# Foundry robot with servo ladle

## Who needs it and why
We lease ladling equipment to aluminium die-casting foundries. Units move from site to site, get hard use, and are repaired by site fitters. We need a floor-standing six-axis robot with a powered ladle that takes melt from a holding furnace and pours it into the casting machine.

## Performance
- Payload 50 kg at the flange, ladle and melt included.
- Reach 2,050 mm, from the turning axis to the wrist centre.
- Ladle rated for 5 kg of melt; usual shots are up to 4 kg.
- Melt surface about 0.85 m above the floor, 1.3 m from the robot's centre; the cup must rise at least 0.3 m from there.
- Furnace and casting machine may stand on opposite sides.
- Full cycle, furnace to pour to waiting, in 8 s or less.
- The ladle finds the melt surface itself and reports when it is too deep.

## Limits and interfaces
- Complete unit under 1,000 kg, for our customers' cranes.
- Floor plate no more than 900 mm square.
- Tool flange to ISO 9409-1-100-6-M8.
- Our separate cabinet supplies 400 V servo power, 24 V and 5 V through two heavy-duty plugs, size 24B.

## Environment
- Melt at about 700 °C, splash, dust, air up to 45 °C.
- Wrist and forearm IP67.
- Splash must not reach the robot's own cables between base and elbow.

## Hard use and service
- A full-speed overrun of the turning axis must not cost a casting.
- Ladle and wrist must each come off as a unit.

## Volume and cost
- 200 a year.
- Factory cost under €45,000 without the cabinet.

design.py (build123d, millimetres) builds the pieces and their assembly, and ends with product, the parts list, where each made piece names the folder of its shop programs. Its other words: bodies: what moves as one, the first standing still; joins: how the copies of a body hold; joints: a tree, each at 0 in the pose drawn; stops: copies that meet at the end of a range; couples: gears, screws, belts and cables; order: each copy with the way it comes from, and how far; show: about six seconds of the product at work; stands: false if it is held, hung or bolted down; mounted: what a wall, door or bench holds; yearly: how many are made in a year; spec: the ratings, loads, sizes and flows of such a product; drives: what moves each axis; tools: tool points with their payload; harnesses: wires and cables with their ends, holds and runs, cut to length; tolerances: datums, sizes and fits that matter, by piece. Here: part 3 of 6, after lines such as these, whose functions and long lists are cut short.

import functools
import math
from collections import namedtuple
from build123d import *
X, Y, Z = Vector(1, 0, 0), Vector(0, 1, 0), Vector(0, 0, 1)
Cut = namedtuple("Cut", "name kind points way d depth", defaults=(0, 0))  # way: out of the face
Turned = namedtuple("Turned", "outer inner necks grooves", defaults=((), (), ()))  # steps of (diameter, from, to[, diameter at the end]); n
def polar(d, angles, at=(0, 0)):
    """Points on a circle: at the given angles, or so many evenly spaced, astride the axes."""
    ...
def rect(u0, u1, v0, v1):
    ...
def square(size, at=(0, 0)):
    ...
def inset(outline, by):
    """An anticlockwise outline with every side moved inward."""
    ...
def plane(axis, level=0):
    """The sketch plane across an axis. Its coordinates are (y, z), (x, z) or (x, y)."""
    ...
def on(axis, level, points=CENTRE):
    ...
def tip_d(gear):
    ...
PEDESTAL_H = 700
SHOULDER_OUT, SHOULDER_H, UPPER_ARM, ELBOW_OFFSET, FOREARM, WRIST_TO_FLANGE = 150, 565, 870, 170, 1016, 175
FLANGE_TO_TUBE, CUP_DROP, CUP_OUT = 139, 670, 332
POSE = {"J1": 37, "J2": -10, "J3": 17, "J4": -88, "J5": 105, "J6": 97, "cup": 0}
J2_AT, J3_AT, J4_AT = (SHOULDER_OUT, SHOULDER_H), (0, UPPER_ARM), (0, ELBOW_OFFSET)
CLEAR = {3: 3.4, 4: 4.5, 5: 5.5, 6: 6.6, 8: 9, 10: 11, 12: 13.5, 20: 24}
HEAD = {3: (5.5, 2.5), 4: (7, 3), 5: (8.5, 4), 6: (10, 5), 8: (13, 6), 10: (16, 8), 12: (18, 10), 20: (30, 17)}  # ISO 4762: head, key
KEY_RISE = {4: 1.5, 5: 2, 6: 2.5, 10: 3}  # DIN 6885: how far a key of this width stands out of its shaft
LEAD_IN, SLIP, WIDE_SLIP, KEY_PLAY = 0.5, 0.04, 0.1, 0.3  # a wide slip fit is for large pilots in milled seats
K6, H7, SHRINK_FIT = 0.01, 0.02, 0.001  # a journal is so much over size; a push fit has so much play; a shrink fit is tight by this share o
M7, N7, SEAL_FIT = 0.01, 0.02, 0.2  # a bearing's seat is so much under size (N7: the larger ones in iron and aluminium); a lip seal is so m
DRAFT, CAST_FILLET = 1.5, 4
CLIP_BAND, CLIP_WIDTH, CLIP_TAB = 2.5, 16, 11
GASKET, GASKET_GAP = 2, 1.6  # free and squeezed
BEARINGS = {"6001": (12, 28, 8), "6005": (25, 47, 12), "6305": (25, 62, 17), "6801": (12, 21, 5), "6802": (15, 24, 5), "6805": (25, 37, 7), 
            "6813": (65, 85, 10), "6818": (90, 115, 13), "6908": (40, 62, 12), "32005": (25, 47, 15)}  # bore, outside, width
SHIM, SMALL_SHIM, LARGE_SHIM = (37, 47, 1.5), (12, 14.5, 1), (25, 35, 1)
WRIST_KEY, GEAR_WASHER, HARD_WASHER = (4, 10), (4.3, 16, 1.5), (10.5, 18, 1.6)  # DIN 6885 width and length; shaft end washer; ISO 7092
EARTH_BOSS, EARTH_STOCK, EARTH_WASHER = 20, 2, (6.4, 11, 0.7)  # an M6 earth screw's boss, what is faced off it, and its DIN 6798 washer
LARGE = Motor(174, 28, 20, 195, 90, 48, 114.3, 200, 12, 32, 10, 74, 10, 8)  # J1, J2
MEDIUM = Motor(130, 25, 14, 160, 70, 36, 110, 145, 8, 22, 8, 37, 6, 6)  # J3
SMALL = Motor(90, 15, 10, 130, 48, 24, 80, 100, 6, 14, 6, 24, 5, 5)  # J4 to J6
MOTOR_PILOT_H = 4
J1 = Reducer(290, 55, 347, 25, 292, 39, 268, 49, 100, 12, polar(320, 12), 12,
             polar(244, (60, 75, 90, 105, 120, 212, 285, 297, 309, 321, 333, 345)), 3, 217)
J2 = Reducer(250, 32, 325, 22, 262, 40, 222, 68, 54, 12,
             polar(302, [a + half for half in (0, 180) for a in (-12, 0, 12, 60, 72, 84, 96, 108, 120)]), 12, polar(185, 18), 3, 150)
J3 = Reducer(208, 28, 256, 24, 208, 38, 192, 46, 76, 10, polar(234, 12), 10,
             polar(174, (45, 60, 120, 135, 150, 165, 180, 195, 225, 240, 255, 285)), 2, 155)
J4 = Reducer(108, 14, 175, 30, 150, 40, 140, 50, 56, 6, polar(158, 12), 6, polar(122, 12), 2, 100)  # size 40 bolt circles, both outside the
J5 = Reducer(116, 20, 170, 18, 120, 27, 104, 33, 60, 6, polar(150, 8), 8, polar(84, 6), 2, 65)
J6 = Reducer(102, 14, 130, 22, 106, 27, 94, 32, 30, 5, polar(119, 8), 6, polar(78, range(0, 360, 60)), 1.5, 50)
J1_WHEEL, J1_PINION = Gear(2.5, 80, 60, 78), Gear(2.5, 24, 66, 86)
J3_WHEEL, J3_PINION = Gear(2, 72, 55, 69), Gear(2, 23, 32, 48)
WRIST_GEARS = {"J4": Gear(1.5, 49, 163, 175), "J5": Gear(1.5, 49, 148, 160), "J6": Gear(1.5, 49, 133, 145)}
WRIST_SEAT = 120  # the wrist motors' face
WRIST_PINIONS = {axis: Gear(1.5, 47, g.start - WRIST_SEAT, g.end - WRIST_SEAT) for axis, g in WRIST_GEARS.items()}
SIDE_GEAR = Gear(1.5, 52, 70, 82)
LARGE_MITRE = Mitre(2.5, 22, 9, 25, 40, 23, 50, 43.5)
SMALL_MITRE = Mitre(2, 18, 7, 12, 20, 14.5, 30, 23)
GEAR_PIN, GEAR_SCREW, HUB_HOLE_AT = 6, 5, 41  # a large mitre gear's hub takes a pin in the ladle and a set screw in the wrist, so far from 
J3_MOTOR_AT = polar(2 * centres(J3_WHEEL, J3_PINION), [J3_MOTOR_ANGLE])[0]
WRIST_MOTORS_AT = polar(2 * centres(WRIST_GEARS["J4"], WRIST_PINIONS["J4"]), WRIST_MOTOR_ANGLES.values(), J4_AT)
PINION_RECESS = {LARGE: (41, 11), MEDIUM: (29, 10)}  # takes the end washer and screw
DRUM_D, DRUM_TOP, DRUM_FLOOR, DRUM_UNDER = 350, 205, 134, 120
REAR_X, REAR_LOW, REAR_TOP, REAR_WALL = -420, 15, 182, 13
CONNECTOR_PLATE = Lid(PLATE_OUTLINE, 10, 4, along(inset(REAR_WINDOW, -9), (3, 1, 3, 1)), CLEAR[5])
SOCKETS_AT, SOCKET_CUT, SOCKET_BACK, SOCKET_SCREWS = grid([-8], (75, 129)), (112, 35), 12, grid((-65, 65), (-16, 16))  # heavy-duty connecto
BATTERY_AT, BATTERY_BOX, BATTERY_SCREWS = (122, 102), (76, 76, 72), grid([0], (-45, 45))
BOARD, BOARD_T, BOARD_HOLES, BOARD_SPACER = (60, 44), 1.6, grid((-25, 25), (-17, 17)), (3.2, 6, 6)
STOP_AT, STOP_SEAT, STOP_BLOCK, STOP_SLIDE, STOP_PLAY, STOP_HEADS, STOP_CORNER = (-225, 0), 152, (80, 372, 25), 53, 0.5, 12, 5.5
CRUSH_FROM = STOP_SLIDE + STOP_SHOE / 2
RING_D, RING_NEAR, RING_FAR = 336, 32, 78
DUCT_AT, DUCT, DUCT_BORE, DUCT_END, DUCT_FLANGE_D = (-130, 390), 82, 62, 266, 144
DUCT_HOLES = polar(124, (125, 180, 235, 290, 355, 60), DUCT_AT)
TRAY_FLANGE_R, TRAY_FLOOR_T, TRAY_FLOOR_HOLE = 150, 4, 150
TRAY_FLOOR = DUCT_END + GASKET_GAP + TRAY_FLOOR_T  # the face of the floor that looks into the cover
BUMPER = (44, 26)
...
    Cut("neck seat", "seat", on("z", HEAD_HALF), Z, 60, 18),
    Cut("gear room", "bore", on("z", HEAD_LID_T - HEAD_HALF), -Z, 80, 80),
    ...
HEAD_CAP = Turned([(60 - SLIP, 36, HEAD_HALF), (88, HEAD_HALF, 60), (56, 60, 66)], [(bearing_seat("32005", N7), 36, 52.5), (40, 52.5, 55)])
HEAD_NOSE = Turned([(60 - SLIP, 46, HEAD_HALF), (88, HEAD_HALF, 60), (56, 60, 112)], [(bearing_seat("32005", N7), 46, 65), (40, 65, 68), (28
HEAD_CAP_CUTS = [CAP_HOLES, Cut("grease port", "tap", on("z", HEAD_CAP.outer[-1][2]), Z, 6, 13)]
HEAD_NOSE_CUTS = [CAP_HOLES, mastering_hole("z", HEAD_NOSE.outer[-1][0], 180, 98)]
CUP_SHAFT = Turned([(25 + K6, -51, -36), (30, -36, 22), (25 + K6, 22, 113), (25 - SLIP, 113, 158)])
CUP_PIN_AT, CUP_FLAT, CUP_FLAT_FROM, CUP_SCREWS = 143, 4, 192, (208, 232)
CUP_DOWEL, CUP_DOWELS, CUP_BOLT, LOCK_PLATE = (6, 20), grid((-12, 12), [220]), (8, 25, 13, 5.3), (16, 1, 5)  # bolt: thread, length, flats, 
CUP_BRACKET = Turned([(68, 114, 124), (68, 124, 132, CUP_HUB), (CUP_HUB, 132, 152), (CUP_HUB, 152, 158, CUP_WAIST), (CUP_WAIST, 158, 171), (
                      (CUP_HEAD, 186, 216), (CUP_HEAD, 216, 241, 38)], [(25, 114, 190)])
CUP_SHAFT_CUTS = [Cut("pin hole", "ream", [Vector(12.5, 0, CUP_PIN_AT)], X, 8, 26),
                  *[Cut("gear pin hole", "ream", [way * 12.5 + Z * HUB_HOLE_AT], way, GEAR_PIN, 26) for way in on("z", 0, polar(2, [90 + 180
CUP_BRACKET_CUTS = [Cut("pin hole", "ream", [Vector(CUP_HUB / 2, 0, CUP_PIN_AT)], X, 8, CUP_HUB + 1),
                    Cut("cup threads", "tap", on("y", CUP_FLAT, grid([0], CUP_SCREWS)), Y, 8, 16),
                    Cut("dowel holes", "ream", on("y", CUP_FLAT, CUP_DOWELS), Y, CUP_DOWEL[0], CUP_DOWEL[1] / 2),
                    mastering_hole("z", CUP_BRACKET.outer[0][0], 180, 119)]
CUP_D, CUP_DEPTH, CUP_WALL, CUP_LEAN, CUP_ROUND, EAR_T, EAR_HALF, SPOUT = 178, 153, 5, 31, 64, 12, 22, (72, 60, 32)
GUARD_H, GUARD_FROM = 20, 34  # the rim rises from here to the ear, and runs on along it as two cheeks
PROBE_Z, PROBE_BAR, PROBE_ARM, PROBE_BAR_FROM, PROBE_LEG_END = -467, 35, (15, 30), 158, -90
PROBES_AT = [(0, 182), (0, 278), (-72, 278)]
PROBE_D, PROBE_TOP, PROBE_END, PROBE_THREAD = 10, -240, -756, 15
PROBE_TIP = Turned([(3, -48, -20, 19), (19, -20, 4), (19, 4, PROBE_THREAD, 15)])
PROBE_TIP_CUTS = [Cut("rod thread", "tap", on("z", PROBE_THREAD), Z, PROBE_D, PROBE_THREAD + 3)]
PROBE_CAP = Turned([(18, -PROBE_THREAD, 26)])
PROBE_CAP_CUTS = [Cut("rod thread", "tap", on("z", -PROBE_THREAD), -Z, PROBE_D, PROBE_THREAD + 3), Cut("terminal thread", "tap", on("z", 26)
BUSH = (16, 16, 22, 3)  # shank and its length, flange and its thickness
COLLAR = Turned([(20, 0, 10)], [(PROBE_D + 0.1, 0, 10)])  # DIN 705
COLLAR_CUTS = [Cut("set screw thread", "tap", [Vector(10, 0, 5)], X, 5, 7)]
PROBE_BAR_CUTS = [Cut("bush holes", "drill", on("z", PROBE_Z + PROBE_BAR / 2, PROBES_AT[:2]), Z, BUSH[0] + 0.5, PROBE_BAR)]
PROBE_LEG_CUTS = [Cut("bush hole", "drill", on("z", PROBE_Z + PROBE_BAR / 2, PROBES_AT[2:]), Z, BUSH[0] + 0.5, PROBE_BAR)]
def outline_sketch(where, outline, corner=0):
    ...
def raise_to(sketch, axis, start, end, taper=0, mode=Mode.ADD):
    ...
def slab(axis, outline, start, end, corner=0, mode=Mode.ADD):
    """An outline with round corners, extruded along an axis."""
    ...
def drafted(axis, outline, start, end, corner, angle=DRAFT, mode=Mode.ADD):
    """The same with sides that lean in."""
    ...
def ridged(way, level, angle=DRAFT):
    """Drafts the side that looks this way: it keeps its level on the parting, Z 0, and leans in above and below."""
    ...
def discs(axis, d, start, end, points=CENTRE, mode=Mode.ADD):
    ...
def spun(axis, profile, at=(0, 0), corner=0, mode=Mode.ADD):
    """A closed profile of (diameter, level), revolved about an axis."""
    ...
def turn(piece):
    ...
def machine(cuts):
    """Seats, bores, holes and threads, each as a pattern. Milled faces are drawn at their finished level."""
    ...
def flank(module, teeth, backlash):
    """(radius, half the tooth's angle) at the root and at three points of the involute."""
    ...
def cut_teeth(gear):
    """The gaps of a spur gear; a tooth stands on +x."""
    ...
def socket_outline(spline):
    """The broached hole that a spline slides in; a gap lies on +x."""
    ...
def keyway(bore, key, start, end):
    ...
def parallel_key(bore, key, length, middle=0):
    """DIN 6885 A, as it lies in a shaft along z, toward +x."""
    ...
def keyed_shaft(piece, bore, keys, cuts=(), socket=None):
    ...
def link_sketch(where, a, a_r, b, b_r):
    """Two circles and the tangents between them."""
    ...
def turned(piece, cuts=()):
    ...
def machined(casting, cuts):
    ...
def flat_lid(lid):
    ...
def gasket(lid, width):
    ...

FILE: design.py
def make_duct_gasket():
    with BuildPart() as part:
        discs("z", DUCT_FLANGE_D, 0, GASKET, [DUCT_AT])
        slab("z", square(DUCT_BORE, DUCT_AT), 0, GASKET, 20, Mode.SUBTRACT)
        discs("z", CLEAR[6], 0, GASKET, DUCT_HOLES, Mode.SUBTRACT)
    return part.part


# ---------------------------------------------------------------- upper arm
def arm_beam(wall):
    """The beam between hub and head: flat sides, chamfered corners, widest at the parting."""
    sections = []
    for height, half, near, far in ARM_ROWS:
        side = [(half - ARM_CHAMFER, near), (half, ARM_PARTING - 4), (half - 3, far - ARM_CHAMFER), (half - 3 - ARM_CHAMFER, far)]
        sections.append(outline_sketch(plane("z", height), inset(side + [(-x, y) for x, y in reversed(side)], wall), 0 if wall else ARM_BLEND))
    with BuildPart() as beam:
        loft(sections)
    return beam.part


def stop_ledge():
    """A ledge across the inner side under the head: it slopes out of the beam, and clears the J3 reducer."""
    with BuildPart() as ledge:
        for end in (LEDGE_NEAR, LEDGE_FAR):
            drafted("y", LEDGE, ARM_PARTING, end, 8)
        split(bisect_by=Plane((0, HEAD_NEAR + 3, LEDGE[0][1]), z_dir=Y.rotate(Axis.X, LEDGE_SLOPE)), keep=Keep.TOP)
        spun("y", [(0, LEDGE_NEAR), (HEAD_D + 20, LEDGE_NEAR), (HEAD_D + 14, HEAD_NEAR + 4), (0, HEAD_NEAR + 4)], J3_AT, mode=Mode.SUBTRACT)
    return ledge.part


@functools.cache
def arm_skin():
    with BuildPart() as skin:
        add(arm_beam(0))
        spun("y", [(0, HUB_NEAR), (HUB_D - 3, HUB_NEAR), (HUB_D, ARM_PARTING), (HUB_D - 8, HUB_SHOULDER - 5), (HUB_D - 18, HUB_SHOULDER),
                   (HUB_COLLAR_D + 0.4, HUB_SHOULDER), (HUB_COLLAR_D, HUB_FAR), (0, HUB_FAR)])
        spun("y", [(0, HEAD_NEAR), (HEAD_D - 2, HEAD_NEAR), (HEAD_D, ARM_PARTING), (HEAD_D - 10, 200), (HEAD_LID_D + 10, HEAD_FAR - 5), (HEAD_LID_D + 4, HEAD_FAR), (0, HEAD_FAR)], J3_AT)
        drafted("y", inset(WINDOW_LID.outline, -2), WINDOW_FACE - 14, WINDOW_FACE, WINDOW_LID.corner, 5)
        drafted("y", ARM_LUG, ARM_PARTING, HUB_NEAR, 6, 4)
        drafted("y", HUB_LUG, ARM_PARTING, HUB_NEAR + 2, 6, 2)
        add(stop_ledge())
    return skin.part


@functools.cache
def arm_room():
    with BuildPart() as room:
        add(arm_beam(ARM_WALL))
        discs("y", HUB_MOUTH + 6, HUB_NEAR, HUB_WEB + 2, mode=Mode.SUBTRACT)
        discs("y", HEAD_D - 4, HEAD_NEAR, HEAD_WEB, [J3_AT], Mode.SUBTRACT)
        spun("y", [(0, HUB_WEB + 2), (HUB_MOUTH, HUB_WEB + 2), (HUB_MOUTH, HUB_FAR + 10), (0, HUB_FAR + 10)], corner=CAST_FILLET)
        discs("y", HEAD_MOUTH, HEAD_WEB, HEAD_FAR, [J3_AT])
        spun("y", [(0, HEAD_WEB), (HEAD_D - 30, HEAD_WEB), (HEAD_D - 44, 224), (0, 224)], J3_AT, CAST_FILLET)
        slab("y", ARM_WINDOW, 220, WINDOW_FACE, 10)
        discs("y", 22, 130, ARM_CLIPS[0].Y, [(p.X, p.Z) for p in ARM_CLIPS], Mode.SUBTRACT)
        discs("y", EARTH_BOSS, 130, ARM_EARTH.Y + EARTH_STOCK, [(ARM_EARTH.X, ARM_EARTH.Z)], Mode.SUBTRACT)
    return room.part


@functools.cache
def arm_casting():
    with BuildPart() as part:
        add(arm_skin())
        add(arm_room(), mode=Mode.SUBTRACT)
    return part.part


def make_upper_arm():
    return machined(arm_casting(), ARM_CUTS)


def make_window_lid():
    return flat_lid(WINDOW_LID)


def make_window_gasket():
    return gasket(WINDOW_LID, 16)


def arm_lid_disc(thickness):
    discs("z", HEAD_LID_D, 0, thickness)
    discs("z", CLEAR[5], 0, thickness, [(x, z - UPPER_ARM) for x, z in HEAD_LID_SCREWS], Mode.SUBTRACT)


def make_arm_lid():
    with BuildPart() as part:
        arm_lid_disc(WINDOW_LID.thickness)
    return part.part


def make_arm_gasket():
    with BuildPart() as part:
        arm_lid_disc(GASKET)
        discs("z", HEAD_MOUTH, 0, GASKET, mode=Mode.SUBTRACT)
    return part.part


def make_j3_pipe():
    return turned(J3_PIPE, J3_PIPE_CUTS)


# ---------------------------------------------------------------- elbow and forearm
def elbow_prism(outline, near, far, wall=0):
    """A body that widens from the side lid toward the parting; with a wall, the room inside it."""
    with BuildPart() as body:
        drafted("y", inset(outline, wall), ELBOW_SIDE, far, ELBOW_CORNER, -ELBOW_DRAFT)
        if not wall:
            fillet(body.edges().group_by(Axis.Y)[-1], ELBOW_BLEND)
        split(bisect_by=ELBOW_CHIN.offset(-wall), keep=Keep.BOTTOM)
        if near > ELBOW_SIDE:
            split(bisect_by=plane("y", near + wall), keep=Keep.BOTTOM)
            fillet(body.edges().group_by(Axis.Y)[0], CAST_FILLET)
    return body.part


@functools.cache
def elbow_room():
    """One room for the four motors, with a raised pad on each floor."""
    with BuildPart() as room:
        add(elbow_prism(STEP_OUTLINE, STEP_SIDE, J3_SEAT + PAD_H, ELBOW_WALL))
        slab("x", rect(HOOD_OUTLINE[0][0], DISC_FACE, STEP_ROOM_TOP, ELBOW_OFFSET), WRIST_SEAT + PAD_H, ELBOW_FRONT, ELBOW_CORNER, Mode.SUBTRACT)
        add(elbow_prism(SIDE_OUTLINE, ELBOW_SIDE, J3_SEAT + PAD_H, ELBOW_WALL))
        slab("x", inset(HOOD_OUTLINE, HOOD_WALL), ELBOW_REAR, WRIST_SEAT + PAD_H, ELBOW_CORNER)
        slab("y", J3_PAD, J3_SEAT, J3_SEAT + PAD_H, PAD_CORNER, Mode.SUBTRACT)
        slab("x", WRIST_PAD, WRIST_SEAT, WRIST_SEAT + PAD_H, PAD_CORNER, Mode.SUBTRACT)
        slab("x", inset(OUTLET_BOX, ELBOW_WALL), 150, OUTLET_FACE - ELBOW_WALL, ELBOW_CORNER)
        discs("x", OUTLET_BORE, 150, OUTLET_FACE, [OUTLET_AT])
    return room.part


def wrist_hood():
    """The hood over the wrist motors. It flares into the plate they stand on, which bears the pinions' lobes and the forearm's boss."""
    with BuildPart() as case:
        slab("x", HOOD_OUTLINE, ELBOW_REAR, CASE_FLARE, ELBOW_CORNER)
        loft([outline_sketch(plane("x", level), outline, ELBOW_CORNER) for level, outline in ((CASE_FLARE, HOOD_OUTLINE), (CASE_CREST, GEAR_CASE))], ruled=True)
        slab("x", GEAR_CASE, CASE_CREST, CASE_FRONT, ELBOW_CORNER)
        fillet(case.edges().group_by(Axis.X)[-1], 3)
        spun("x", [(0, CASE_CREST), (186, CASE_CREST), (176, ELBOW_FRONT), (0, ELBOW_FRONT)], J4_AT)
        for at, end in zip(WRIST_MOTORS_AT, PINION_ROOM_END.values()):
            spun("x", [(0, CASE_CREST), (LOBE_D + 6, CASE_CREST), (LOBE_D, end + LOBE_WALL), (0, end + LOBE_WALL)], at, 10)
    return case.part


def stop_horn():
    """The boss of the J3 stop pin, on a rib from the disc."""
    with BuildPart() as horn:
        raise_to(link_sketch(plane("y", ELBOW_PARTING), (0, 0), J3_STOP_BOSS, J3_STOP_AT, J3_STOP_BOSS / 3), "y", ELBOW_PARTING, DISC_FACE - 8, 2)
        spun("y", [(0, ELBOW_PARTING), (J3_STOP_BOSS + 3, ELBOW_PARTING), (J3_STOP_BOSS, J3_STOP_FACE), (0, J3_STOP_FACE)], J3_STOP_AT)
    return horn.part


@functools.cache
def elbow_skin():
    with BuildPart() as skin:
        add(elbow_prism(SIDE_OUTLINE, ELBOW_SIDE, ELBOW_PARTING + ELBOW_BLEND))
        add(elbow_prism(STEP_OUTLINE, STEP_SIDE, ELBOW_PARTING + ELBOW_BLEND))
        add(wrist_hood())
        spun("y", [(0, -10), (DISC_D - 36, -10), (DISC_D, J3_SEAT), (DISC_D + 2, ELBOW_PARTING), (DISC_D, DISC_FACE), (0, DISC_FACE)])
        spun("y", [(0, J3_SEAT), (88, J3_SEAT), (84, DISC_FACE - 3), (0, DISC_FACE - 3)], J3_MOTOR_AT, CAST_FILLET)
        add(stop_horn())
        slab("x", OUTLET_BOX, 165, OUTLET_FACE, ELBOW_CORNER)
        fillet(skin.edges().group_by(Axis.X)[-1], 3)
    return skin.part


@functools.cache
def elbow_casting():
    with BuildPart() as part:
        add(elbow_skin())
        add(elbow_room(), mode=Mode.SUBTRACT)
    return part.part


def make_elbow_housing():
    return machined(elbow_casting(), ELBOW_CUTS)


def make_elbow_stop_pin():
    return turned(J3_STOP_PIN)


def lid_casting(lid):
    """A cast lid, bevelled all round and hollow inside. The mould parts where the bevel begins."""
    with BuildPart() as hollow:
        drafted("z", inset(lid.outline, ELBOW_WALL + 4), 0, LID_EDGE, ELBOW_CORNER, 30)
        fillet(hollow.edges().group_by(Axis.Z)[-1], 3)
    with BuildPart() as part:
        loft([outline_sketch(plane("z", level), inset(lid.outline, by), lid.corner) for level, by in ((0, 0), (LID_EDGE, -0.3), (lid.thickness, LID_BEVEL))], ruled=True)
        add(hollow.part, mode=Mode.SUBTRACT)
    return part.part


def lid_cuts(lid):
    return [Cut("joint face", "face", on("z", 0, lid.screws), -Z), Cut("screw holes", "drill", on("z", 0, lid.screws), -Z, lid.hole, LID_SEAT),
            Cut("screw seats", "bore", on("z", lid.thickness, lid.screws), Z, 12, lid.thickness - LID_SEAT)]


def make_side_lid():
    return machined(lid_casting(SIDE_LID), lid_cuts(SIDE_LID))


def make_side_gasket():
    return gasket(SIDE_LID, ELBOW_WALL)


def make_rear_lid():
    return machined(lid_casting(REAR_LID), lid_cuts(REAR_LID))


def make_rear_gasket():
    return gasket(REAR_LID, HOOD_WALL)


def make_tie_post():
    return turned(TIE_POST)


def make_outlet_plate():
    with BuildPart() as part:
        discs("z", OUTLET.outer[0][0], 0, OUTLET_PLATE_T)
        discs("z", FEED_THROUGH[0] + 0.2, 0, OUTLET_PLATE_T, OUTLET_SOCKETS, Mode.SUBTRACT)
        discs("z", CLEAR[5], 0, OUTLET_PLATE_T, OUTLET_SCREWS, Mode.SUBTRACT)
    return part.part


def make_cable_outlet():
    return turned(OUTLET, OUTLET_CUTS)


def make_bearing_ring():
    return turned(BEARING_RING, BEARING_RING_CUTS)


@functools.cache
def forearm_casting():
    neck, (root_d, front_d), (web_bore, web_from, web_to) = FOREARM_END - FRONT_FLANGE, FOREARM_NECKS, FOREARM_WEB
    with BuildPart() as part:
        spun("z", [(FOREARM_BORE, RING_END), (ROOT_D, RING_END), (ROOT_D, ROOT_END - 1), (ROOT_D - 2, ROOT_END), (root_d, ROOT_END), (root_d, ROOT_END + 8), (FOREARM_D, ROOT_END + 10),
                   (FOREARM_D - 4, web_from - 30), (front_d, web_from), (front_d, neck), (J4.d - 2, neck), (J4.d, neck + 1), (J4.d, FOREARM_END), (FOREARM_BORE, FOREARM_END),
                   (FOREARM_BORE, web_to), (web_bore, web_to), (web_bore, web_from), (FOREARM_BORE - 6, web_from), (FOREARM_BORE, web_from - 3)])
        spun("x", [(0, FOREARM_BORE / 2 + 2), (FORE_CLIP_BOSS + 12, FOREARM_BORE / 2 + 2), (FORE_CLIP_BOSS, FORE_CLIP_SEAT), (0, FORE_CLIP_SEAT)], FORE_CLIP_AT)
        fillet(part.edges(Select.NEW), CAST_FILLET)
    return part.part


def make_forearm():
    return machined(forearm_casting(), FOREARM_CUTS)


def make_j4_shaft():
    return spur_gear(J4_SHAFT, SPLINES["J4"])


def make_j5_shaft():
    return spur_gear(J5_SHAFT, SPLINES["J5"])

def make_j6_shaft():
    with BuildPart() as part:
        add(keyed_shaft(J6_SHAFT, SMALL_MITRE.bore, J6_KEYS[:1], J6_SHAFT_CUTS))
        cut_teeth(SPLINES["J6"])
    return part.part


def make_j5_stub_shaft():
    return keyed_shaft(J5_STUB, LARGE_MITRE.bore, J5_KEYS, socket=SPLINES["J5"])


def make_j6_stub_shaft():
    return keyed_shaft(J6_STUB, SMALL_MITRE.bore, J6_KEYS[1:], J6_STUB_CUTS, SPLINES["J6"])


# ---------------------------------------------------------------- gears
def pinion_blank(motor, gear):
    recess, deep = PINION_RECESS.get(motor, (0, 0))
    hub = min(1.5 * motor.shaft + 5, gear.module * (gear.teeth - 4))
    bore = [(motor.shaft, motor.collar, gear.end - deep)] + [(recess, gear.end - deep, gear.end)] * bool(deep)
    return Turned([(hub, motor.collar, gear.start), (tip_d(gear), gear.start, gear.end)], bore)


def pinion(motor, gear):
    with BuildPart() as part:
        turn(pinion_blank(motor, gear))
        cut_teeth(gear)
        keyway(motor.shaft, motor.key, motor.collar, gear.end)
    return part.part


def spur_gear(blank, gear, key=0):
    with BuildPart() as part:
        turn(blank)
        cut_teeth(gear)
        if key:
            keyway(blank.inner[0][0], key, gear.start, gear.end)
    return part.part


def make_j1_pinion():
    return pinion(LARGE, J1_PINION)


def make_j3_pinion():
    return pinion(MEDIUM, J3_PINION)


def make_j4_pinion():
    return pinion(SMALL, WRIST_PINIONS["J4"])


def make_j5_pinion():
    return pinion(SMALL, WRIST_PINIONS["J5"])


def make_j6_pinion():
    return pinion(SMALL, WRIST_PINIONS["J6"])


def make_j4_gear():
    return spur_gear(GEAR_BLANKS["J4"], WRIST_GEARS["J4"])


def make_j5_gear():
    return spur_gear(GEAR_BLANKS["J5"], WRIST_GEARS["J5"])


def make_j6_gear():
    return spur_gear(GEAR_BLANKS["J6"], WRIST_GEARS["J6"], WRIST_KEY[0])


def make_side_gear():
    return spur_gear(SIDE_BLANK, SIDE_GEAR, WRIST_KEY[0])


# ---------------------------------------------------------------- wrist
@functools.cache
def wrist_casting():
    level, reach = WRIST_GREASE
    with BuildPart() as part:
        spun("y", [(0, NOSE_FACE), (NOSE_D, NOSE_FACE), (NOSE_D, 26), (BOWL_D, 45), (BOWL_D, BOWL_FACE), (0, BOWL_FACE)], corner=5)
        with BuildPart():  # flange and neck
            spun("x", [(0, J4_OUT - 4), (WRIST_FLANGE_D, J4_OUT - 4), (WRIST_FLANGE_D, WRIST_FLANGE), (WRIST_COLLAR, WRIST_FLANGE), (WRIST_COLLAR, J4_OUT + 21),
                       (NECK_D - 15, J4_OUT + 45), (0, J4_OUT + 45)])
            raise_to(link_sketch(plane("x", WRIST_FLANGE), (0, 0), NECK_D / 2, (NECK_RISE, 0), NECK_D / 2), "x", WRIST_FLANGE, 0)
        fillet(part.edges(Select.NEW), NECK_FILLET)
        spun("z", [(0, -reach), (GREASE_BOSS, -reach), (GREASE_BOSS + 5, 0), (GREASE_BOSS, reach), (0, reach)], (0, level))
        discs("y", WRIST_POST_BOSS, WRIST_POST.Y, 0, [(WRIST_POST.X, 0)])
    return part.part


def make_wrist_housing():
    return machined(wrist_casting(), WRIST_CUTS)


@functools.cache
def yoke_casting():
    with BuildPart() as part:
        with BuildPart():  # side gear case
            raise_to(link_sketch(plane("y", SIDE_FACE), (0, 0), SIDE_CASE_D / 2, (LAY, 0), SIDE_CASE_D / 2), "y", SIDE_FACE, SIDE_UNDER)
            split(bisect_by=plane("x", YOKE_FACE), keep=Keep.BOTTOM)
            ridged(Y, SIDE_UNDER)
        with BuildPart():  # seat of the J6 reducer
            discs("x", YOKE_D, YOKE_BACK, YOKE_FACE)
            ridged(-X, -YOKE_BACK)
        with BuildPart():  # mitre box
            discs("y", MITRE_BOX, SIDE_FLOOR, MITRE_BOX / 2, [(LAY, 0)])
            slab("y", rect(LAY, YOKE_BACK, -MITRE_BOX / 2, MITRE_BOX / 2), SIDE_FLOOR, MITRE_BOX / 2)
            ridged(Y, MITRE_BOX / 2)
        with BuildPart():  # bridge
            with BuildSketch() as bridge:
                Polygon(*BRIDGE_OUTLINE, align=None)
                for corner, radius in zip(BRIDGE_OUTLINE, [BRIDGE_FILLET] + 3 * [BRIDGE_CORNER]):
                    fillet(bridge.vertices().sort_by_distance(corner)[0], radius)
            extrude(amount=YOKE_BRIDGE / 2, taper=DRAFT)
            mirror(about=Plane.XY)
        with BuildPart() as cheek:
            raise_to(link_sketch(plane("y", J5_OUT + CHEEK_PAD), (0, 0), CHEEK_D / 2, (LAY, 0), 45), "y", J5_OUT + CHEEK_PAD, J5_OUT + CHEEK_T)
            fillet(cheek.edges().group_by(Axis.Y)[-1], 2.5)
            ridged(-Y, -J5_OUT - CHEEK_PAD)
        discs("y", J5.out_d, J5_OUT, J5_OUT + CHEEK_T / 2)
        level, reach = YOKE_GREASE
        spun("z", [(0, -reach), (GREASE_BOSS, -reach), (GREASE_BOSS + 2, 0), (GREASE_BOSS, reach), (0, reach)], (level, 0))
    return part.part


def make_wrist_yoke():
    return machined(yoke_casting(), YOKE_CUTS)


def side_case_plate(thickness):
    extrude(link_sketch(Plane.XY, (0, 0), SIDE_CASE_D / 2, (LAY, 0), SIDE_CASE_D / 2), thickness)
    split(bisect_by=plane("x", YOKE_FACE), keep=Keep.BOTTOM)
    discs("z", CLEAR[5], 0, thickness, SIDE_SCREWS, Mode.SUBTRACT)


def make_wrist_lid():
    with BuildPart() as part:
        side_case_plate(WRIST_LID_T)
    return part.part


def make_wrist_gasket():
    with BuildPart() as part:
        side_case_plate(GASKET)
        extrude(link_sketch(Plane.XY, (0, 0), SIDE_ROOM_D / 2, (LAY, 0), SIDE_ROOM_D / 2), GASKET, mode=Mode.SUBTRACT)
    return part.part


def make_wrist_spacer():
    return turned(WRIST_SPACER)


def make_bearing_sleeve():
    return turned(SLEEVE, SLEEVE_CUTS)


def make_cross_shaft():
    return keyed_shaft(CROSS_SHAFT, SMALL_MITRE.bore, CROSS_KEYS, CROSS_SHAFT_CUTS)


def make_wrist_cap():
    return turned(WRIST_CAP, WRIST_CAP_CUTS)


def make_tool_flange():
    return turned(TOOL_FLANGE, TOOL_FLANGE_CUTS)


# ---------------------------------------------------------------- ladle
def make_heat_break():
    return turned(HEAT_BREAK, HEAT_BREAK_CUTS)


def make_adapter():
    return turned(ADAPTER, ADAPTER_CUTS)


def make_mount_plate():
    with BuildPart() as part:
        slab("x", MOUNT_OUTLINE, BOX_BACK - MOUNT_T, BOX_BACK, BOX_CORNER)
        machine(MOUNT_CUTS)
    return part.part


def gusset_blank():
    with BuildPart() as part:
        slab("z", KNEE, -KNEE_T / 2, KNEE_T / 2, 2)
    return part.part


def make_box_gusset():
    return machined(gusset_blank(), KNEE_CUTS)


def make_rating_plate():
    with BuildPart() as part:
        slab("z", RATING_PLATE, 0, RATING_PLATE_T, 2)
    return part.part


def make_box_back():
    with BuildPart() as part:
        slab("x", rect(WRAP_T - BOX_HALF, BOX_HALF - WRAP_T, BOX_FLOOR, BOX_ROOF), BOX_BACK, BACK_FACE)
        machine(BACK_CUTS)
    return part.part


def make_box_floor():
    with BuildPart() as part:
        slab("z", BOX_PLAN, BOX_LOW, BOX_FLOOR, BOX_CORNER)
        machine(BOX_FLOOR_CUTS)
    return part.part


def make_box_top():
    with BuildPart() as part:
        slab("z", BOX_PLAN, BOX_ROOF, BOX_TOP, BOX_CORNER)
        machine(BOX_TOP_CUTS)
    return part.part


def make_box_wrap():
    plan = rect(BOX_BACK - 20, BOX_FRONT, -BOX_HALF - 20, BOX_HALF)
    with BuildPart() as part:
        slab("z", plan, BOX_LOW, BOX_TOP, WRAP_R + WRAP_T)
        slab("z", inset(plan, WRAP_T), BOX_LOW, BOX_TOP, WRAP_R, Mode.SUBTRACT)
        split(bisect_by=plane("x", BOX_BACK), keep=Keep.TOP)
        split(bisect_by=plane("y", -BOX_HALF), keep=Keep.BOTTOM)
        discs("y", CLEAR[4], 0, BOX_HALF, BOX_LID.screws, Mode.SUBTRACT)
        discs("y", CLEAR[6], 0, BOX_HALF, [SIDE_CLIP_AT], Mode.SUBTRACT)
    return part.part


def make_box_lid():
    return flat_lid(BOX_LID)


def make_clip_post():
    return turned(CLIP_POST)


def make_tube_neck():
    return turned(NECK, NECK_CUTS)


def make_head_neck():
    return turned(NECK, NECK_CUTS)


def make_tube_flange():
    return turned(TUBE_FLANGE, TUBE_FLANGE_CUTS)


def make_ladle_tube():
    with BuildPart() as part:
        with BuildSketch(plane("z", TUBE_LOW + TUBE_SOCKET)):
            Circle(TUBE_D / 2)
            Circle(TUBE_D / 2 - TUBE_WALL, mode=Mode.SUBTRACT)
        extrude(amount=TUBE_TOP - TUBE_LOW - 2 * TUBE_SOCKET)
    return part.part


def make_ladle_shaft():
    return turned(LADLE_SHAFT, LADLE_SHAFT_CUTS)


def make_gear_spacer():
    return turned(GEAR_SPACER)


def make_coupling():
    with BuildPart() as part:
        turn(COUPLING)
        keyway(COUPLING_BORE, COUPLING_KEY, *COUPLING.inner[-1][1:])
        machine(COUPLING_CUTS)
    return part.part


def gear_head_block():
    with BuildPart() as part:
        slab("z", HEAD_LID.outline, HEAD_LID_T - HEAD_HALF, HEAD_HALF, HEAD_LID.corner)
    return part.part


def make_gear_head():
    return machined(gear_head_block(), GEAR_HEAD_CUTS)


def make_head_lid():
    return flat_lid(HEAD_LID)


def make_head_cap():
    return turned(HEAD_CAP, HEAD_CAP_CUTS)


def make_head_nose():
    return turned(HEAD_NOSE, HEAD_NOSE_CUTS)


def make_cup_shaft():
    end = CUP_SHAFT.outer[-1][2]
    with BuildPart() as part:
        turn(CUP_SHAFT)
        spun("z", [(0, end - 3), (3.5, end), (0, end)], mode=Mode.SUBTRACT)  # centre hole
        machine(CUP_SHAFT_CUTS)
    return part.part


def make_cup_bracket():
    with BuildPart() as part:
        turn(CUP_BRACKET)
        slab("y", rect(-30, 30, CUP_FLAT_FROM, CUP_OUT), CUP_FLAT, 30, mode=Mode.SUBTRACT)
        machine(CUP_BRACKET_CUTS)
    return part.part


def bowl(wall):
    """The cup's bowl with its pouring lip; the rim lies level with the bracket's flat."""
    r, low = CUP_D / 2 - wall, wall - CUP_DEPTH
    out, deep, lip = SPOUT
    with BuildPart() as body:
        with BuildSketch(Plane.XZ) as section:
            Polygon((0, low), (r - CUP_LEAN, low), (r, CUP_FLAT), (0, CUP_FLAT), align=None)
            fillet(section.vertices().group_by(Axis.Y)[0].sort_by(Axis.X)[-1], CUP_ROUND - wall)
        revolve(axis=Axis.Z)
        for level, x, radius in ((CUP_FLAT, -out, lip), (-deep, -out + 26, lip - 10)):
            with BuildSketch(plane("z", level)):
                with Locations((x, 0)):
                    Circle(radius - wall * 1.1)
        loft()
    return body.part


CUP_CUTS = [Cut("screw holes", "drill", on("z", CUP_FLAT + EAR_T, [(0, CUP_OUT - y) for y in CUP_SCREWS]), Z, CLEAR[8], EAR_T),
            Cut("dowel holes", "drill", on("z", CUP_FLAT + EAR_T, [(x, CUP_OUT - y) for x, y in CUP_DOWELS]), Z, CUP_DOWEL[0] + 0.2, EAR_T)]


@functools.cache
def cup_casting():
    root, end, top = CUP_D / 2 - 14, CUP_OUT - CUP_FLAT_FROM - 3, CUP_FLAT + GUARD_H
    ear = [(-36, root), (36, root), (EAR_HALF, root + 28), (EAR_HALF, end), (-EAR_HALF, end), (-EAR_HALF, root + 28)]
    with BuildPart() as part:
        drafted("z", ear, CUP_FLAT, top, 4, 2)
        drafted("z", rect(CUP_WALL - EAR_HALF, EAR_HALF - CUP_WALL, 0, 2 * end), top, CUP_FLAT + EAR_T, 4, 5, Mode.SUBTRACT)
        spun("z", [(0, CUP_FLAT), (CUP_D, CUP_FLAT), (CUP_D - 1, top), (0, top)])
        discs("z", CUP_D - 2 * CUP_WALL, CUP_FLAT, top, mode=Mode.SUBTRACT)
        slab("x", [(GUARD_FROM, CUP_FLAT), (end, CUP_FLAT), (end, top), (root, top)], -CUP_D, CUP_D, mode=Mode.INTERSECT)
        add(bowl(0))
        add(bowl(CUP_WALL), mode=Mode.SUBTRACT)
    return part.part


def make_cup():
    return machined(cup_casting(), CUP_CUTS)


LOCK_HOLES = [(0, y - sum(CUP_SCREWS) / 2) for y in CUP_SCREWS]
LOCK_BEND, LOCK_REACH = 0.5, LOCK_HOLES[1][1] + CUP_BOLT[2] / 2 + WIDE_SLIP


def make_lock_plate():
    wide, thick, tab = LOCK_PLATE
    inside = rect(-LOCK_REACH, LOCK_REACH, thick, 3 * tab)
    with BuildPart() as part:
        slab("x", inset(inside, -thick), -wide / 2, wide / 2, LOCK_BEND + thick)
        slab("x", inside, -wide / 2, wide / 2, LOCK_BEND, Mode.SUBTRACT)
        split(bisect_by=plane("z", thick + tab), keep=Keep.BOTTOM)
        discs("z", CLEAR[8], 0, thick, LOCK_HOLES, Mode.SUBTRACT)
    return part.part


def make_probe_arm():
    with BuildPart() as part:
        slab("y", rect(-PROBE_ARM[0] / 2, PROBE_ARM[0] / 2, PROBE_Z - PROBE_ARM[1] / 2, PROBE_Z + PROBE_ARM[1] / 2), TUBE_D / 2, PROBE_BAR_FROM)
    return part.part


def make_probe_bar():
    with BuildPart() as part:
        slab("y", square(PROBE_BAR, (0, PROBE_Z)), PROBE_BAR_FROM, PROBES_AT[1][1] + PROBE_BAR / 2)
        machine(PROBE_BAR_CUTS)
    return part.part


def make_probe_leg():
    with BuildPart() as part:
        slab("x", square(PROBE_BAR, (PROBES_AT[2][1], PROBE_Z)), PROBE_LEG_END, -PROBE_BAR / 2)
        machine(PROBE_LEG_CUTS)
    return part.part


def make_probe_rod():
    with BuildPart() as part:
        discs("z", PROBE_D, PROBE_END, PROBE_TOP)
    return part.part


def make_probe_tip():
    return turned(PROBE_TIP, PROBE_TIP_CUTS)


def make_probe_cap():
    return turned(PROBE_CAP, PROBE_CAP_CUTS)


def make_probe_collar():
    return turned(COLLAR, COLLAR_CUTS)


def bare_board():
    with BuildPart() as part:
        Box(*BOARD, BOARD_T, align=(Align.CENTER, Align.CENTER, Align.MIN))
        discs("z", BOARD_SPACER[0], 0, BOARD_T, BOARD_HOLES, Mode.SUBTRACT)
    return part.part


def make_battery_board():
    return bare_board()


def make_probe_board():
    return bare_board()


# ---------------------------------------------------------------- bought parts
def ring(bore, outside, width):
    with BuildPart() as part:
        spun("z", [(bore, 0), (outside, 0), (outside, width), (bore, width)])
    return part.part


def snap_ring(bore, outside, width):
    """Its gap lets it close to the bore that it passes."""
    with BuildPart() as part:
        add(ring(bore, outside, width))
        slab("z", rect(0, outside, -outside / 10, outside / 10), 0, width, mode=Mode.SUBTRACT)
    return part.part


def shim(bore, outside, width):
    return ring(bore + WIDE_SLIP, outside, width)


def inner_ring(number):  # balls, rollers and cage are drawn as part of the outer ring
    bore, outside, width = BEARINGS[number]
    return ring(bore, bore + 0.32 * (outside - bore), width)


def outer_ring(number):
    bore, outside, width = BEARINGS[number]
    return ring(bore + 0.32 * (outside - bore) + 0.1, outside, width)


def lip_seal(bore, outside, width):
    with BuildPart() as part:
        spun("z", [(bore + 3, 0), (outside + SEAL_FIT, 0), (outside + SEAL_FIT, width), (outside - 3, width), (outside - 3, 2), (bore + 6, 2),
                   (bore + 3, width - 1), (bore, width - 1), (bore, width - 3)])
    return part.part


def v_ring():
    """Form L, stretched on its collar; its lip is drawn a little into the face that it runs on."""
    bore, lip = HUB_COLLAR_D - 0.2, TRAY_FLOOR - TRAY_FLOOR_T - HUB_SHOULDER + 0.2
    with BuildPart() as part:
        spun("z", [(bore, 0), (bore + 13, 0), (bore + 13, 3.4), (bore + 5, 3.4), (bore + 13, lip - 0.8), (bore + 12, lip), (bore, 4.5)])
    return part.part


def o_ring(bore, cord):
    with BuildPart() as part:
        Torus((bore + cord) / 2, cord / 2)
    return part.part


def o_ring_groove(bore, cord, face, way):
    floor = face + way * 0.8 * cord
    spun("z", [(bore - 0.3 * cord, face), (bore + 2.3 * cord, face), (bore + 2.3 * cord, floor), (bore - 0.3 * cord, floor)], mode=Mode.SUBTRACT)


def hex_socket(across, top, depth):
    slab("z", polar(across / math.cos(math.radians(30)), 6), top, top - depth, mode=Mode.SUBTRACT)


@functools.cache
def cap_screw(d, length):
    head, key = HEAD[d]
    with BuildPart() as part:
        spun("z", [(0, -length), (d - 1, -length), (d, 0.5 - length), (d, 0), (head, 0), (head, 0.9 * d), (head - 0.18 * d, d), (0, d)])
        hex_socket(key, d, 0.55 * d)
    return part.part


def hex_bolt(d, length, across, head):
    """ISO 4017, with flats toward y."""
    with BuildPart() as part:
        spun("z", [(0, -length), (d - 1, -length), (d, 0.5 - length), (d, 0), (0.9 * across, 0), (0.9 * across, head), (0, head)])
        slab("z", polar(across / math.cos(math.radians(30)), range(0, 360, 60)), 0.5, head)
    return part.part


def set_screw(d, length):
    with BuildPart() as part:
        spun("z", [(0, -length), (d - 1.2, -length), (d, 0.6 - length), (d, 0), (0, 0)])
        hex_socket(d / 2, 0, 0.4 * length)
    return part.part


def dowel(d, length):
    """ISO 2338, m6."""
    return turned(Turned([(d + K6, 0, length)]))


def weld_nut():
    """DIN 929 M6."""
    with BuildPart() as part:
        slab("z", polar(12.7, 6), 0, 5)
        discs("z", 6, 0, 5, mode=Mode.SUBTRACT)
    return part.part


def grease_nipple():
    with BuildPart() as part:
        spun("z", [(0, -6), (6, -6), (6, 4), (4.5, 8), (6.5, 10), (4, 13), (0, 13)])
        slab("z", polar(9, 6), 0, 4)
    return part.part


def eyebolt():
    """M16, with a ring that swivels to the sling; drawn in one piece, the ring turned clear of the J1 dog."""
    with BuildPart() as part:
        spun("z", [(0, -24), (16, -24), (16, 0), (36, 0), (36, 10), (30, 22), (0, 22)])
        with Locations((0, 0, 38)):
            Torus(24, 7, rotation=(90, 0, 0))
    return part.part


def bumper():
    d, height = BUMPER
    with BuildPart() as part:
        spun("z", [(0, 0), (d, 0), (d - 4, height), (0, height)])
        fillet(part.edges().group_by(Axis.Z)[-1], 10)
        discs("z", 10, -12, 0)
    return part.part


def clip_centre(bore):
    return Vector(bore / 2 + CLIP_TAB, 0, bore / 2 + CLIP_BAND)


def cable_clip(bore, screw=6):
    """DIN 3016 padded clip: the screw stands at the origin, the cable runs along y."""
    centre = clip_centre(bore)
    with BuildPart() as part:
        discs("y", bore + 2 * CLIP_BAND - 0.2, -CLIP_WIDTH / 2, CLIP_WIDTH / 2, [(centre.X, centre.Z)])
        slab("z", rect(-8, centre.X, -CLIP_WIDTH / 2, CLIP_WIDTH / 2), 0, CLIP_BAND - 0.5)
        discs("y", bore, -CLIP_WIDTH, CLIP_WIDTH, [(centre.X, centre.Z)], Mode.SUBTRACT)
        discs("z", CLEAR[screw], 0, CLIP_BAND, mode=Mode.SUBTRACT)
    return part.part


def grommet():
    shank = GROMMET_HOLE + 2  # the hole squeezes its wall by a ninth
    with BuildPart() as part:
        spun("z", [(GROMMET_BORE, -BOX_TOP_T), (shank, -BOX_TOP_T), (shank, 0), (34, 0), (32, 3), (GROMMET_BORE, 3)])
    return part.part


def probe_bush():
    shank, length, flange, thick = BUSH
    with BuildPart() as part:
        spun("z", [(PROBE_D + 0.2, -length), (shank + 0.3, -length), (shank + 0.3, 0), (flange, 0), (flange, thick), (PROBE_D + 0.2, thick)])
    return part.part

def panel_socket():
    """A heavy-duty bulkhead housing with its insert; the panel's outer face is z = 0."""
    wide, high = (size / 2 for size in SOCKET_CUT)
    with BuildPart() as part:
        slab("z", rect(-wide - 14, wide + 14, -high - 4, high + 4), 0, 4, 4)
        slab("z", rect(-wide - 3, wide + 3, -high - 3, high + 3), 4, 28, 5)
        slab("z", rect(-wide, wide, -high, high), 14, 28, 3, Mode.SUBTRACT)
        slab("z", rect(0.5 - wide, wide - 0.5, 0.5 - high, high - 0.5), -SOCKET_BACK, 0, 3)
        discs("z", CLEAR[4], 0, 4, SOCKET_SCREWS, Mode.SUBTRACT)
    return part.part


def feed_through():
    """An M12 bulkhead connector with a socket at each end; the panel's inner face is z = 0."""
    d, out = FEED_THROUGH
    with BuildPart() as part:
        discs("z", d, -out, OUTLET_PLATE_T + out)
        slab("z", polar(21, 6), -4, 0)
    return part.part


def feed_through_nut():
    with BuildPart() as part:
        slab("z", polar(22, 6), 0, 3)
        discs("z", FEED_THROUGH[0], 0, 3, mode=Mode.SUBTRACT)
    return part.part


def battery_box():
    wide, high, deep = BATTERY_BOX
    with BuildPart() as part:
        slab("z", rect(-wide / 2, wide / 2, -high / 2 - 13, high / 2 + 13), 0, 4, 6)
        slab("z", rect(-wide / 2, wide / 2, -high / 2, high / 2), 4, deep, 14)
        discs("z", 18, -6, 0)
        discs("z", CLEAR[4], 0, 4, BATTERY_SCREWS, Mode.SUBTRACT)
    return part.part


def rotor_profile(motor, play=0):
    """Journal, magnet drum and brake disc inside a motor."""
    journal, drum, brake, length = motor.shaft + 6 + play, 0.5 * motor.size + play, 0.7 * motor.size + play, motor.length
    return [(0, -0.95 * length - play), (journal, -0.95 * length - play), (journal, -0.86 * length - play), (brake, -0.86 * length - play),
            (brake, -0.82 * length + play), (journal, -0.82 * length + play), (journal, -0.68 * length - play), (drum, -0.68 * length - play),
            (drum, -0.18 * length + play), (journal, -0.18 * length + play), (journal, motor.collar), (0, motor.collar)]


def motor_sockets(motor):
    """Mouth, way out and diameter of the power socket and of the encoder socket."""
    if motor is LARGE:
        return [(Vector(motor.size / 2 + 8, y, 30 - motor.length), X, d) for y, d in ((-17, 26), (19, 14))]
    return [(Vector(side * 0.39 * motor.size, 0, -motor.length - 8), -Z, d) for side, d in ((1, 16), (-1, 12))]


def motor_ring_bore(motor):
    return round(motor.pilot) + 3


def motor_case(motor):
    """Stator housing with its brake; the flange's face is z = 0."""
    half, cut = motor.size / 2, (motor.pcd / 2 - HEAD[motor.screw][0] / 2 - 2) * math.sqrt(2) - motor.size / 2
    with BuildPart() as part:
        slab("z", square(motor.size), -motor.flange, 0, motor.corner)
        slab("z", [(half, -cut), (half, cut), (cut, half), (-cut, half), (-half, cut), (-half, -cut), (-cut, -half), (cut, -half)], -motor.length, -motor.flange)
        discs("z", motor.pilot - H7, 0, MOTOR_PILOT_H)
        for mouth, way, d in motor_sockets(motor):
            with Locations(Plane(mouth, z_dir=way).location):
                Cylinder(d / 2, 10, align=(Align.CENTER, Align.CENTER, Align.MAX))
        discs("z", CLEAR[motor.screw], -motor.flange, 0, polar(motor.pcd, 4), Mode.SUBTRACT)
        spun("z", rotor_profile(motor, 0.1), mode=Mode.SUBTRACT)
        o_ring_groove(motor_ring_bore(motor), 2, 0, -1)
    return part.part


def motor_rotor(motor):
    with BuildPart() as part:
        spun("z", rotor_profile(motor))
        turn(Turned([(motor.shaft, 0, motor.reach)]))
        slab("z", rect(0, motor.shaft / 2 + KEY_RISE[motor.key], -motor.key / 2, motor.key / 2), motor.collar + 2, motor.reach - 2)
        discs("z", motor.end_screw, motor.reach - 2.8 * motor.end_screw, motor.reach, mode=Mode.SUBTRACT)
    return part.part


def motor_encoder(motor):
    with BuildPart() as part:
        discs("z", motor.cap_d, -motor.length - motor.cap, -motor.length)
        fillet(part.edges().group_by(Axis.Z)[0], 6)
    return part.part


def spigot(d):
    return d - (SLIP if d < 150 else WIDE_SLIP)


def output_profile(unit, play=0):
    """The output carrier, with the rib of the main bearing that holds it in the case."""
    d, low, high = spigot(unit.out_d) + play, 0.25 * unit.flange - play / 2, 0.75 * unit.flange + play / 2
    rear = min(d, unit.pilot - 8 + play)
    return [(0, 2 - unit.sunk - 20 * play), (rear, 2 - unit.sunk - 20 * play), (rear, low), (d + 6, low), (d + 6, high), (d, high), (d, unit.out), (0, unit.out)]


def input_profile(unit, play=0):
    """The input's hub inside the carrier, with the rib of its bearings."""
    d, low, high = unit.hole - 0.1 + play, 4 - play / 2, 10 + play / 2
    return [(0, 2 - unit.sunk), (d, 2 - unit.sunk), (d, low), (d + 6, low), (d + 6, high), (d, high), (d, unit.out - 6 + 60 * play), (0, unit.out - 6 + 60 * play)]


def reducer_case(unit):
    """The mounting face is z = 0, the output lies toward +z."""
    with BuildPart() as part:
        turn(Turned([(spigot(unit.pilot), -unit.sunk, 0), (unit.d, 0, unit.flange), (unit.nose_d, unit.flange, unit.nose)]))
        spun("z", output_profile(unit, 0.1), mode=Mode.SUBTRACT)
        discs("z", unit.case_screw if unit in (J2, J4) else CLEAR[unit.case_screw], 0, unit.flange, unit.case_bolts, Mode.SUBTRACT)
        o_ring_groove(unit.pilot + 3, unit.cord, 0, 1)
    return part.part


def reducer_output(unit):
    with BuildPart() as part:
        spun("z", output_profile(unit))
        spun("z", input_profile(unit, 0.1), mode=Mode.SUBTRACT)
        discs("z", unit.out_screw, unit.out - 2.5 * unit.out_screw, unit.out, unit.out_bolts, Mode.SUBTRACT)
        o_ring_groove(unit.out_ring, unit.cord, unit.out, -1)
    return part.part


def centre_gear(unit, wheel, bearing, pipe):  # its second row of teeth, inside the reducer, is not drawn
    bore, _, width = BEARINGS[bearing]
    with BuildPart() as part:
        turn(Turned([(unit.hole - 4, unit.out - 8, wheel.start), (tip_d(wheel), wheel.start, wheel.end), (bore + 6, wheel.end, wheel.end + 3), (bore - H7, wheel.end + 3, wheel.end + 3 + width)]))
        cut_teeth(wheel)
        spun("z", input_profile(unit))
        discs("z", pipe + 4, -unit.sunk, 2 * wheel.end, mode=Mode.SUBTRACT)
    return part.part


def reducer_input(unit):
    """J2's input gear takes the motor's keyed shaft, J4's wave generator the tube shaft's spline; those of J5 and J6 carry a mitre gear on a keyed stub."""
    with BuildPart() as part:
        spun("z", input_profile(unit))
        if unit is J2:
            discs("z", LARGE.shaft, -unit.sunk, 3, mode=Mode.SUBTRACT)
            keyway(LARGE.shaft, LARGE.key, -unit.sunk, 3)
        elif unit is J4:
            mouth = tip_d(SPLINES["J4"]) + 1
            spun("z", [(0, 2 - unit.sunk), (mouth, 2 - unit.sunk), (0, 2 - unit.sunk + mouth / 2)], mode=Mode.SUBTRACT)
            slab("z", socket_outline(SPLINES["J4"]), -unit.sunk, unit.out, mode=Mode.SUBTRACT)
        else:
            gear, face = (LARGE_MITRE, BOWL_FACE) if unit is J5 else (SMALL_MITRE, YOKE_FACE - LAY)
            tip, shoulder = gear.front + 0.5 - face, gear.back + SMALL_SHIM[2] - face
            discs("z", unit.hole, -unit.sunk, 0, mode=Mode.SUBTRACT)
            turn(Turned([(gear.bore + K6, tip, shoulder), (gear.hub - 4, shoulder, 1)]))
            add(parallel_key(gear.bore, *WRIST_KEY, gear.key_at - face), mode=Mode.SUBTRACT)
            if unit is J6:
                discs("z", 4, tip, tip + 10, mode=Mode.SUBTRACT)
    return part.part


def mitre_gear(gear):  # the slight curve of the Zerol teeth is not drawn
    """A mitre gear with its apex at the origin and its hub toward +z; a tooth stands on +x."""
    module, teeth, face, bore, hub, front, back, _ = gear
    cone, lean = module * teeth / math.sqrt(2), math.sqrt(0.5)
    toe = 1 - face / cone
    corner = lambda height, size: (2 * (cone + height) * lean * size, (cone - height) * lean * size)
    low = -1.4 * module
    side = [polar(2 * r, [180 / teeth * lean - half])[0] for r, half in flank(module, teeth / lean, 0.08 * module)]
    side = [(u - cone, v) for u, v in dict.fromkeys(side)]
    side.append((1.5 * module, side[-1][1]))
    gap = side + [(u, -v) for u, v in reversed(side)]
    with BuildPart() as cutter:
        loft([outline_sketch(Plane(Vector(1, 0, 1) * cone * lean * size, (1, 0, -1), (1, 0, 1)), [(u * size, v * size) for u, v in gap[::-1]]) for size in (toe - 0.08, 1.08)], ruled=True)
    with BuildPart() as part:
        spun("z", [(bore, front), (corner(low, toe)[0], front), corner(module, toe), corner(module, 1), corner(low - 1, 1),
                   (hub, corner(low - 1, 1)[1]), (hub, back - 1), (bore + 6, back - 1), (bore + 6, back), (bore, back)])
        with PolarLocations(0, teeth, 180 / teeth):
            add(cutter.part, mode=Mode.SUBTRACT)
    return part.part


def keyed_mitre_gear(gear):
    with BuildPart() as part:
        add(mitre_gear(gear))
        keyway(gear.bore, WRIST_KEY[0], gear.front, gear.back)
        if gear is LARGE_MITRE:
            discs("x", GEAR_SCREW, 0, gear.hub, [(0, HUB_HOLE_AT)], Mode.SUBTRACT)
    return part.part


def pinned_mitre_gear():
    with BuildPart() as part:
        add(mitre_gear(LARGE_MITRE))
        discs("x", GEAR_PIN, -LARGE_MITRE.hub, LARGE_MITRE.hub, [(0, HUB_HOLE_AT)], Mode.SUBTRACT)
    return part.part


GEARMOTOR_SOCKETS = [Vector(GEARMOTOR[4] / 2 + 6, y, 120) for y in (-14, 14)]


def gearmotor_case():
    """Servo motor with brake, encoder and planetary gear; it stands on its flange at z = 0."""
    flange, thick, gear_d, gear, size, length = GEARMOTOR
    with BuildPart() as part:
        slab("z", square(flange), 0, thick, 5)
        spun("z", [(0, -3), (60, -3), (60, 0), (gear_d, 0), (gear_d, gear), (0, gear)])
        slab("z", square(size), gear, length, 18)
        discs("x", 16, 0, GEARMOTOR_SOCKETS[0].X, [(p.Y, p.Z) for p in GEARMOTOR_SOCKETS])
        spun("z", [(0, -3), (34, -3), (34, 1), (22.1, 1), (22.1, 9.9), (44.1, 9.9), (44.1, 30.1), (0, 30.1)], mode=Mode.SUBTRACT)
        discs("z", CLEAR[5], 0, thick, GEARMOTOR_BOLTS, Mode.SUBTRACT)
    return part.part


def gearmotor_output():
    with BuildPart() as part:
        spun("z", [(0, -15), (COUPLING_BORE, -15), (COUPLING_BORE, -0.8), (22, -0.8), (22, 10), (44, 10), (44, 30), (0, 30)])
        slab("z", rect(0, COUPLING_BORE / 2 + KEY_RISE[COUPLING_KEY], -COUPLING_KEY / 2, COUPLING_KEY / 2), -15, -2)
    return part.part


# ---------------------------------------------------------------- where everything stands
def at(axis, level=0, point=(0, 0)):
    return plane(axis, level).location * Pos(*point)


def seat(point, way, across=None):
    return Plane(origin=Vector(point), x_dir=across, z_dir=way).location


def meshing(axis, wheel, pinion_gear, point, wheel_turn=0):
    """The way a pinion's keyed tooth points when it stands at this point from its wheel."""
    angle = math.degrees(math.atan2(point[1], point[0]))
    return on(axis, 0, polar(2, [angle + 180 + ((angle - wheel_turn) * wheel.teeth + 180) / pinion_gear.teeth]))[0]


def mouths(link, cuts, name):
    return [link * seat(p, cut.way) for cut in cuts if cut[:2] == (name, "tap") for p in cut.points]


BASE = Pos(0, 0, PEDESTAL_H) * Rot(0, 0, -90)
TURRET = BASE * Rot(0, 0, POSE["J1"])
ARM = TURRET * Pos(SHOULDER_OUT, 0, SHOULDER_H) * Rot(0, POSE["J2"], 0)
ELBOW = ARM * Pos(0, 0, UPPER_ARM) * Rot(0, POSE["J3"], 0)
FORE = ELBOW * at("x", 0, J4_AT)
SHAFTS = FORE * Rot(0, 0, POSE["J4"])
WRIST = ELBOW * Pos(FOREARM, 0, ELBOW_OFFSET) * Rot(POSE["J4"], 0, 0)
YOKE = WRIST * Rot(0, POSE["J5"], 0)
FLANGE = YOKE * Rot(POSE["J6"], 0, 0)
TOOL = FLANGE * Pos(WRIST_TO_FLANGE + FLANGE_TO_TUBE, 0, 0)
GEAR_HEAD = TOOL * Pos(0, 0, -CUP_DROP)
CUP = GEAR_HEAD * Rot(0, POSE["cup"], 0)
PLATE = BASE * at("x", REAR_X - GASKET_GAP - CONNECTOR_PLATE.thickness)
STOP = BASE * at("z", STOP_SEAT, STOP_AT)
CRUSH_TUBES = [STOP * Rot(0, 0, angle) * Pos(0, CRUSH_FROM) for angle in (0, 180)]
CUP_LOCK = CUP * Pos(0, -sum(CUP_SCREWS) / 2, CUP_FLAT + EAR_T)
OUTLET_PLATE = ELBOW * at("x", OUTLET_FACE, OUTLET_AT)
SQUEEZE = (GASKET - GASKET_GAP) / 2

REDUCERS = {"J1": J1, "J2": J2, "J3": J3, "J4": J4, "J5": J5, "J6": J6}
CASE = {"J1": BASE * at("z", DRUM_TOP), "J2": TURRET * seat((SHOULDER_OUT, RING_FAR, SHOULDER_H), Y, X), "J3": ARM * at("y", HEAD_NEAR, J3_AT),
        "J4": FORE * at("z", FOREARM_END), "J5": WRIST * seat(Y * BOWL_FACE, Y, X), "J6": YOKE * at("x", YOKE_FACE)}
